Subject: Vacuum adapter for cartridge work

Hello,

Our laboratories clean water and solvent extracts by drawing them through small cartridges, then pour the result into a flask and lose some of it. We want a vacuum Luer adapter that stands upright in the flask's neck, takes the cartridge on top and a vacuum hose, and lets the sample run straight into the flask. We need about 500 a year, as mid-priced laboratory ware.

It must fit a standard taper 24/40 socket (ASTM E676: 24 mm at the wide end, 20 mm at the small end, 40 mm long) and male Luer slip tips to ISO 80369-7, pushed in with up to 20 N. Cartridges stand up to 65 mm above the fitting. The hose has an 8 mm bore and is 18 mm outside.

No sample may be drawn into the hose or wet the ground joint. Flasks may be filled to 25 mm below the joint. Users want to watch the drops fall, and to clean the sample's path with a 3 mm brush.

It works at full vacuum and should bear twice that pressure difference in a proof test. It meets water, ethanol, acetone, hexane and bleach, goes through the autoclave at 121 °C, and sees −70 to 180 °C. Nothing may leach into the sample.

Small flasks tip easily, so please keep it under 110 mm tall and 40 g, with no part of it more than 40 mm from the flask's centreline.

The hose must stay on against a 30 N pull. Benches are crowded: the adapter should survive a brief 25 N sideways tug at the hose connection or knock at the Luer fitting, 8 N at its lower end against a flask's neck, and a 4 N nudge at the top of a cartridge.

Regards

# The design

## What the adapter has to keep apart

Two streams share one flask neck: liquid going down and gas coming up. They may meet only in the flask, well below the hose connection.

Full vacuum puts 0.1 MPa on the outside. On the 24 mm circle of the joint it adds about π/4 × 24² × 0.1 = 45 N of seating force, so the joint needs no lock.

For handling and mishaps I size a little above the request:

- 30 N sideways at the Luer rim or the hose end
- 35 N pull on the hose
- 10 N at the lower end
- 5 N at the top of a 65 mm cartridge
- 25 N push on the Luer tip

## A tube within the cone

| Choice | Taken | Alternative | Why the alternative loses |
|---|---|---|---|
| Sample path | Inner tube to below the joint | Short outlet in the chamber under the Luer | Drops fall past the hose port, and can run down the wall to the ground face |
| Hose exit | At the side | On top, beside the Luer | An 18 mm hose and a 9 mm Luer rim need 27 mm; the shank is 22 mm |
| Material | Borosilicate glass 3.3 | PTFE | Creeps under the steady wedging of the joint, and hides residue in the sample's path |
| | | Stainless steel | Opaque, attacked by bleach, and over 100 g at this volume |
| | | Soda-lime glass | Expands nearly three times as much, so heat cracks it sooner |
| Seal round the inner tube | In an open mouth, fused from outside | Under a closed dome | The flame would have to reach 66 mm up a narrow annular gap |
| Inner tube | 10 mm outside, 7 mm bore | 8 mm outside, same wall | Bending stress from a knock rises by three quarters |

The cone, shank and dome form the outer body. The inner tube hangs from the dome, the Luer socket stands on that tube, and the hose barb leaves the shank. There is no valve or moving piece.

## Keeping drops out of the hose

The inner tube ends 11.2 mm below the cone. That clears the joint and stays almost 14 mm above the highest liquid level. A 27° slant gathers the drops at one point, and even the high side of the mouth is about 6 mm below the cone.

The hose port's axis is 54 mm above the cone's small end, so gas leaves about 65 mm above the drip point. The gap round the tube is 3.2 mm where the gas enters, at the cone's small end. Its area there is π/4 × (16.4² − 10²) = 133 mm², eight times that of the barb's 4.5 mm bore, so gas rises there at about an eighth of its speed in the barb.

The sample's path is straight. Its narrowest place is 3.8 mm, at the bottom of the Luer taper, and passes the brush.

## Closing the dome where the flame can reach

The dome is left open as a conical seat, 13.2 mm across below and 14.4 mm above. A matching ring on the inner tube drops into it and stops there. The seam comes out on top of the dome, where the flame reaches all round. A 1.5 mm radius under the ring avoids a sharp corner at the most heavily bent part of the tube.

The shank's wall is 1.8 mm. Under vacuum its hoop compression is about 0.1 × 11 / 1.8 = 0.6 MPa, so handling governs the glass.

## Gripping a cartridge and a hose

The Luer socket has the standard 6% taper, 8 mm deep including its lead-in. Below it the bore opens to 5 mm, which gives the lap room to run out. The socket is only 13 mm tall, to keep the lever short.

The barb has three ridges, 9.9, 9.4 and 8.9 mm over their rounded crests. They stretch the 8 mm hose by 24, 18 and 11%, the smallest first as the hose goes on. The barb's axis is 14 mm above the joint, so the hose clears the flask's rim by over 4 mm.

## Where a knock hurts

| Load | Working | Bending stress |
|---|---|---|
| 30 N at the Luer rim | 30 × 13 / 46.6 mm³, at the socket's joint | 8.4 MPa |
| 30 N at the barb's end | 30 × 19 / 60 mm³, at the waist | 9.5 MPa |
| 10 N at the drip point | 10 × 77 / 75 mm³, under the ring | 10 MPa |
| 5 N atop the cartridge | 5 × 72 / 30.5 mm³, in the Luer neck | 12 MPa |

These are plain bending figures. Corners and the prying of the tip raise them; I estimate local peaks of 13 to 24 MPa, still to be tested. The usual allowance for lasting tension in this glass is 7 MPa. Even a solid 8 mm stem would see 30 × 13 / 50 = 7.8 MPa, so at this load fittings so slim cannot meet it. The excess stays open, even for brief mishaps: before release I must set the peaks against a short-term strength for worked glass, and thicken the Luer neck, barb waist or drip tube where they exceed it.

## Four blanks from tube

At 500 a year a mould is hard to repay. Each piece is worked from bought tube on a glassblower's lathe. The tube is the only bought material.

| Piece | Material | Process | What it asks of the shape |
|---|---|---|---|
| Body | Borosilicate glass 3.3 | Tool cone and dome, blow out the port, anneal, grind the cone | Round, even walls; a shank smaller than the cone, so the wheel runs clear |
| Drip tube | Borosilicate glass 3.3 | Raise the ring, neck the collar, anneal, cut the slant wet, polish | Rounded corners at the seal |
| Luer socket | Borosilicate glass 3.3 | Neck down on a tapered pin, bead the rim, anneal, lap the bore after fusing | Run-out below the taper |
| Hose barb | Borosilicate glass 3.3 | Roll the ridges over a pin, flare the root, polish the tip | Rounded crests and a plain bore |

One glass throughout lets the seals cool without a mismatch in expansion.

## From blanks to one body

1. Form and anneal the blanks. Grind and gauge the cone, then wrap it against the flame.
2. Lower the drip tube through the dome until its ring seats, with its point toward the port. Centre it with a spacer and fuse the ring from outside.
3. Fuse the Luer socket to the drip tube's collar.
4. Fuse the barb to the port's lip while the glass is warm.
5. Remove the spacer, anneal the whole and inspect it for strain.
6. Lap the Luer bore last, because it lies close to a seal. Gauge both tapers and test for leaks.

## Check against the request

| Target | Verdict |
|---|---|
| 500 a year, mid-priced | Not costed |
| 24/40 joint | Met: 24.0 to 20.0 mm over 40 mm, with a 0.7 mm end chamfer |
| Luer slip fit | Met: 6% taper, 4.30 mm when projected to the rim |
| 20 N push on the tip | To be tested |
| Fits 8 mm hose | Met: all three ridges stretch it |
| Hose holds 30 N | To be tested; estimated pull-off is 35 N |
| No sample in hose or on joint | To be tested |
| Clear of liquid 25 mm below the joint | Met: the tube ends 11.2 mm below the joint |
| Drops visible | Met in a clear flask: the drip point hangs in view below the frosted cone |
| 3 mm brush | Met: 3.8 mm |
| Full vacuum, twice that in proof | To be tested |
| Listed liquids, no leaching | Met by the glass; the joint's grease is to be tested |
| Autoclave, −70 to 180 °C | Steady heat met: 180 °C is far below the glass's strain point, about 515 °C. Thermal shock not shown: the safe rate of change at the thick ring seal is to be worked out and tested; autoclave with joints apart |
| Under 110 mm tall | Met: 97 mm |
| Within 40 mm of the centreline | Met: 35.5 mm |
| Under 40 g | Met: 31 g |
| Side knocks, lower-end knock and cartridge nudge | Open: above the allowance for lasting load; short-term strength to be settled as above, then tested |

The slim Luer neck, barb and long drip tube are the weak spots. A tall cartridge or heavy hose should be supported from a stand, and the tip centred before the adapter is lowered. The barb must never serve as a lever; a stuck hose is slit. Neither taper locks, so the adapter is not for overpressure.

design.py (build123d, millimetres) builds the pieces and their assembly, and ends with product, the parts list, where each made piece names the folder of its shop programs. Its other words: joins: how the copies of a body hold; order: each copy with the way it comes from, and how far; stands: false if it is held, hung or bolted down; yearly: how many are made in a year; spec: the ratings, loads, sizes and flows of such a product.

FILE: design.py
"""Vacuum adapter, female Luer to 24/40 cone: four borosilicate blanks fused into one body, upright as in use."""
from math import cos, radians, tan

from build123d import *


POLISH = 0.4  # radius of a fire-polished edge
FLOW_R, SEAL_R, BLEND_R = 0.8, 1.5, 3  # radii that the flame leaves at a rim, at a seal and at a change of size
STEP = 1  # length over which a tube changes size

# Cone: standard taper 24/40, ASTM E676
CONE_D, CONE_L, CONE_TAPER, CONE_CHAMFER = 24, 40, 0.1, 0.7
CONE_BORE = 16.4  # at the small end

# Shank and dome; heights count from the cone's small end
SHANK_D, WALL, SHOULDER_H = 22, 1.8, 1.5
DOME_Z, DOME_R, DOME_SLOPE = 65, 6, 40

# Ring seal: a ring raised on the drip tube seats in the dome's open mouth and is fused from outside
SEAT_D, RING_D = 13.2, 14.4  # the seat's lower and upper edge
SEAL_D, COLLAR_D, COLLAR_Z, COLLAR_R = 10.4, 9.8, 71, 2.5
CROWN_Z = COLLAR_Z + 2 * STEP  # the socket is fused on above the collar's fillet

# Side port; its lengths count from the main axis
PORT_Z, PORT_L = 54, 13.5
PORT_DS, PORT_BORES = (13.5, 10), (9, 6)  # inside the shank, at the lip

# Drip tube
DRIP_D, DRIP_BORE, BEVEL = 10, 7, 27
DRIP_OUT = 11.5  # its point beyond the cone, before polishing

# Socket: female Luer slip, ISO 80369-7
LUER_D, LUER_L, LUER_TAPER = 4.3, 8, 0.06
LEAD_IN = 0.5
SOCKET_L, STEM_D, STEM_BORE, STEM_TAPER = 13, 8.2, 5, 0.4
NECK_D, NECK_L = 7, 7
BEAD_D, BEAD_H, BEAD_R = 9, 2.3, 1.4

BARB_L, BARB_BORE, TIP_D = 22, 4.5, 7
WAIST_D, WAIST_AT, FLARE_R = 8.6, 2.5, 12
RIDGE_DS, RIDGE_PITCH = (10, 9.5, 9), 5
RIDGE_H, RIDGE_BACK, RIDGE_R = 0.7, 0.9, 0.6


def cone_r(z):
    return (CONE_D - (CONE_L - z) * CONE_TAPER) / 2


def luer_r(z):
    return (LUER_D - (SOCKET_L - z) * LUER_TAPER) / 2


def dome_z(r, depth=0):
    """Height of the dome at radius r, so deep under its outside."""
    slope = radians(DOME_SLOPE)
    return DOME_Z + (SHANK_D / 2 - r) * tan(slope) - depth / cos(slope)


ROOF_Z = dome_z(RING_D / 2, WALL)  # top of the gas space
SEAT = [(SEAT_D / 2, ROOF_Z), (RING_D / 2, dome_z(RING_D / 2))]


# Profiles are lists of corners (r, z); a third number rounds that corner.
def body_outside(stock=0):
    """Cone with its grinding stock, shoulder, shank, and the dome up to its mouth."""
    return [
        (cone_r(CONE_CHAMFER) - CONE_CHAMFER, 0),
        (cone_r(CONE_CHAMFER) + stock, CONE_CHAMFER + stock),
        (CONE_D / 2 + stock, CONE_L - stock),
        (SHANK_D / 2, CONE_L + SHOULDER_H, BLEND_R),
        (SHANK_D / 2, DOME_Z, DOME_R),
        SEAT[-1],
    ]


def body_inside():
    """The polished mouth, the gas space, and the seat for the drip tube's ring."""
    r = SHANK_D / 2 - WALL
    return [
        (CONE_BORE / 2 + 2 * POLISH, -STEP),
        (CONE_BORE / 2 + 2 * POLISH, 0),
        (CONE_BORE / 2, 0, POLISH),
        (r, CONE_L),
        (r, dome_z(r, WALL), DOME_R - WALL),
        (RING_D / 2, ROOF_Z, SEAL_R),
        *SEAT,
    ]


def port(sizes):
    """The flared lip that is blown out of the shank for the barb."""
    return [(sizes[0] / 2, SHANK_D / 2 - 2 * WALL), (sizes[1] / 2, PORT_L)]


def drip_outside():
    """Tube, the ring that closes the dome, and the collar that takes the socket."""
    return [
        (DRIP_D / 2, -DRIP_OUT),
        (DRIP_D / 2, ROOF_Z, SEAL_R),
        *SEAT,
        (SEAL_D / 2, dome_z(SEAL_D / 2), SEAL_R),
        (COLLAR_D / 2, COLLAR_Z, FLOW_R),
        (STEM_D / 2, COLLAR_Z + STEP, COLLAR_R),
        (STEM_D / 2, CROWN_Z),
    ]


def drip_inside():
    """The bore, which narrows in the collar to that of the socket's stem."""
    return [
        (DRIP_BORE / 2, -DRIP_OUT),
        (DRIP_BORE / 2, dome_z(RING_D / 2), BLEND_R),
        (STEM_BORE / 2, COLLAR_Z + STEP, BLEND_R),
        (STEM_BORE / 2, CROWN_Z),
    ]


def socket_outside():
    """Stem, neck and beaded rim."""
    return [
        (STEM_D / 2, 0),
        ((STEM_D - STEM_TAPER) / 2, SOCKET_L - NECK_L - STEP, SEAL_R),
        (NECK_D / 2, SOCKET_L - NECK_L, BLEND_R),
        (NECK_D / 2, SOCKET_L - BEAD_H - STEP, SEAL_R),
        (BEAD_D / 2, SOCKET_L - BEAD_H, BEAD_R),
        (BEAD_D / 2, SOCKET_L, BEAD_R),
        (LUER_D / 2 + LEAD_IN, SOCKET_L),
    ]


def socket_inside(stock=0):
    """The stem's bore, the Luer taper with its lapping stock, and the lead-in."""
    floor, mouth = SOCKET_L - LUER_L, SOCKET_L - LEAD_IN
    return [
        (STEM_BORE / 2, 0),
        (STEM_BORE / 2, floor - STEP, SEAL_R),
        (luer_r(floor) - stock, floor),
        (luer_r(mouth) - stock, mouth - stock),
        (LUER_D / 2 + LEAD_IN, SOCKET_L),
    ]


def barb_outside():
    """Flared root, waist and three ridges with their steep backs to the body."""
    points = [(PORT_DS[1] / 2, 0), (WAIST_D / 2, WAIST_AT, FLARE_R)]
    for i, d in enumerate(RIDGE_DS):
        z = BARB_L - (len(RIDGE_DS) - i) * RIDGE_PITCH
        points += [(d / 2 - RIDGE_H, z - RIDGE_BACK, RIDGE_R), (d / 2, z, RIDGE_R)]
    nose = (RIDGE_DS[-1] / 2 - RIDGE_H, z + RIDGE_PITCH / 2, BLEND_R)
    return [*points, nose, (TIP_D / 2, BARB_L, POLISH), (BARB_BORE / 2, BARB_L)]


def barb_inside():
    """Flared root, bore and polished mouth."""
    r, rim = BARB_BORE / 2, (BARB_BORE + TIP_D) / 4
    return [(PORT_BORES[1] / 2, 0), (r, WAIST_AT, FLARE_R), (r, BARB_L, POLISH), (rim, BARB_L), (rim, BARB_L + STEP)]


def section(profile, plane=Plane.XZ):
    """The face between a profile and its axis."""
    with BuildSketch(plane) as sketch:
        Polygon((0, profile[0][1]), *[p[:2] for p in profile], (0, profile[-1][1]), align=None)
        for r, z, radius in (p for p in profile if len(p) == 3):
            fillet(sketch.vertices().sort_by_distance((r, z, 0))[0], radius)
    return sketch.sketch


def make_body():
    port_axis = Axis((0, 0, PORT_Z), (1, 0, 0))
    port_plane = Plane(port_axis.position, x_dir=(0, 0, 1), z_dir=(0, 1, 0))
    with BuildPart() as body:
        revolve(section(body_outside()), Axis.Z)
        revolve(section(port(PORT_DS), port_plane), port_axis)
        fillet(body.edges(Select.NEW), BLEND_R)
        revolve(section(body_inside()), Axis.Z, mode=Mode.SUBTRACT)
        revolve(section(port(PORT_BORES), port_plane), port_axis, mode=Mode.SUBTRACT)
        fillet(body.edges(Select.NEW).filter_by_position(Axis.X, 0, SHANK_D / 2), SEAL_R)
    return body.part


def make_drip_tube():
    with BuildPart() as tube:
        revolve(section(drip_outside()), Axis.Z)
        revolve(section(drip_inside()), Axis.Z, mode=Mode.SUBTRACT)
        split(bisect_by=Plane((DRIP_D / 2, 0, -DRIP_OUT), z_dir=(tan(radians(BEVEL)), 0, 1)))
        fillet(tube.faces().sort_by(Axis.Z)[0].edges(), POLISH)
    return tube.part


def make_luer_socket():
    with BuildPart() as socket:
        revolve(section(socket_outside()), Axis.Z)
        revolve(section(socket_inside()), Axis.Z, mode=Mode.SUBTRACT)
    return socket.part


def make_hose_barb():
    with BuildPart() as barb:
        revolve(section(barb_outside()), Axis.Z)
        revolve(section(barb_inside()), Axis.Z, mode=Mode.SUBTRACT)
    return barb.part


if __name__ == "__main__":
    assembly = Compound(children=[
        Location((0, 0, DRIP_OUT)) * make_body(),  # Body-1
        Location((0, 0, DRIP_OUT)) * make_drip_tube(),  # Drip tube-1
        Location((0, 0, DRIP_OUT + CROWN_Z)) * make_luer_socket(),  # Luer socket-1
        Location((PORT_L, 0, DRIP_OUT + PORT_Z), (0, 90, 0)) * make_hose_barb(),  # Hose barb-1
    ])

MOUTH_Z, BARB_Z, BARB_X = DRIP_OUT + CROWN_Z + SOCKET_L, DRIP_OUT + PORT_Z, PORT_L + BARB_L
MOUTH, BARB_END = [0, 0, MOUTH_Z], [BARB_X, 0, BARB_Z]
SHANK = [0, 0, DRIP_OUT + CONE_L + 5]  # held below the barb, clear of the ground face
HOSE_ON, CONE_IN, LUER_IN = 18, DRIP_OUT + CONE_L, 6  # travels
GLASS = {"material": "borosilicate glass 3.3", "finish": "clear"}  # the cone and the Luer bore are frosted by grinding


def act(name, mate, grip, at, hold, by, curve):
    return {"act": name, "mate": mate, "from": curve[0][0], "to": curve[-1][0], "grip": grip, "at": at,
            "hold": hold, "by": by, "curve": curve, "source": "worked"}  # with assumed friction and hose stiffness


product = {
    "name": "Vacuum Luer adapter, 24/40 cone",
    "yearly": 500,
    "pieces": {
        "Body": {"folder": "body", **GLASS},
        "Drip tube": {"folder": "drip_tube", **GLASS},
        "Luer socket": {"folder": "luer_socket", **GLASS},
        "Hose barb": {"folder": "hose_barb", **GLASS},
    },
    # Fused in the flame, each from outside: the ring seal, the top seal and the side seal
    "joins": [["Drip tube-1", "Body-1", "weld"], ["Luer socket-1", "Drip tube-1", "weld"], ["Hose barb-1", "Body-1", "weld"]],
    "order": [
        {"put": ["Body-1"]},
        {"put": ["Drip tube-1"], "from": [0, 0, 1], "travel": DRIP_OUT + CROWN_Z},
        {"put": ["Luer socket-1"], "from": [0, 0, 1], "travel": 20},
        {"put": ["Hose barb-1"], "from": [1, 0, 0], "travel": 20},
    ],
    "stands": False,  # the flask's neck holds it
    "spec": {
        "size": [BARB_X + CONE_D / 2, CONE_D, MOUTH_Z],
        "grams": 31,
        "mates": [["Body-1", "NS 24/40 cone"], ["Luer socket-1", "luer female"]],
        "wetted": ["Luer socket-1", "Body-1", "Drip tube-1", "Hose barb-1"],
        "meets": ["water", "ethanol", "acetone", "hexane", "bleach", "autoclave"],
        "range_c": [-80, 200],
        "bar": 1,  # here and in the flows it is vacuum inside, never overpressure
        "flows": [
            {"of": "water", "bar": 1, "in": [0, 0, MOUTH_Z - 1], "out": [0, 0, DRIP_OUT / 2], "bore": 3.5},
            {"of": "air", "bar": 1, "in": [(CONE_BORE + DRIP_D) / 4, 0, DRIP_OUT + 1], "out": [BARB_X - 1, 0, BARB_Z], "bore": 3},
        ],
        "loads": [
            {"on": "Luer socket-1", "newtons": 25, "way": [0, 0, -1], "at": MOUTH},
            {"on": "Hose barb-1", "newtons": 35, "way": [1, 0, 0], "at": BARB_END},
            {"on": "Hose barb-1", "newtons": 30, "way": [0, 0, -1], "at": BARB_END},  # a tug on the hose
            {"on": "Luer socket-1", "newtons": 30, "way": [1, 0, 0], "at": MOUTH},  # a knock on the rim
            {"on": "Luer socket-1", "newtons": 5, "way": [1, 0, 0], "at": [0, 0, MOUTH_Z + 65]},  # a nudge atop the cartridge
            {"on": "Drip tube-1", "newtons": 10, "way": [-1, 0, 0], "at": [DRIP_D / 2, 0, 1]},  # a knock on the flask's neck
        ],
        # In the hose and Luer acts the hand grips the hose or cartridge; the piece that takes it is named
        "acts": [
            act("lift", "bench", "Body-1", SHANK, "bench", ["weight"], [[0, 0.3], [100, 0.3]]),
            act("hose on barb", "vacuum hose", "Hose barb-1", BARB_END, "Body-1", ["hose stretch"],
                [[0, 0], [3, 0], [5, 8], [6, 4], [10, 17], [11, 11], [15, 30], [HOSE_ON, 22]]),
            act("ground joint", "NS 24/40 socket", "Body-1", SHANK, "flask", ["taper", "grease"],
                [[0, -0.3], [CONE_IN - 0.2, -0.3], [CONE_IN, 10]]),
            act("twist to spread the grease", "flask neck", "Body-1", SHANK, "flask", ["grease"], [[0, 0], [3, 120], [10, 100], [90, 100]]),
            act("luer slip", "luer male", "Luer socket-1", MOUTH, "Body-1", ["taper"], [[0, 0], [LUER_IN - 0.5, 0], [LUER_IN, 25]]),
            act("luer slip off", "luer male", "Luer socket-1", MOUTH, "Body-1", ["taper"], [[0, 18], [0.5, 0], [LUER_IN, 0]]),
            act("ground joint off", "NS 24/40 socket", "Body-1", SHANK, "flask", ["taper", "grease"],
                [[0, 19], [0.5, 0.3], [CONE_IN, 0.3]]),  # greased, after vacuum has seated it with 46 N
            act("hose off barb", "vacuum hose", "Hose barb-1", BARB_END, "Body-1", ["hose stretch"],
                [[0, 0], [1, 35], [4, 19], [9, 7], [14, 0], [HOSE_ON, 0]]),
        ],
    },
}
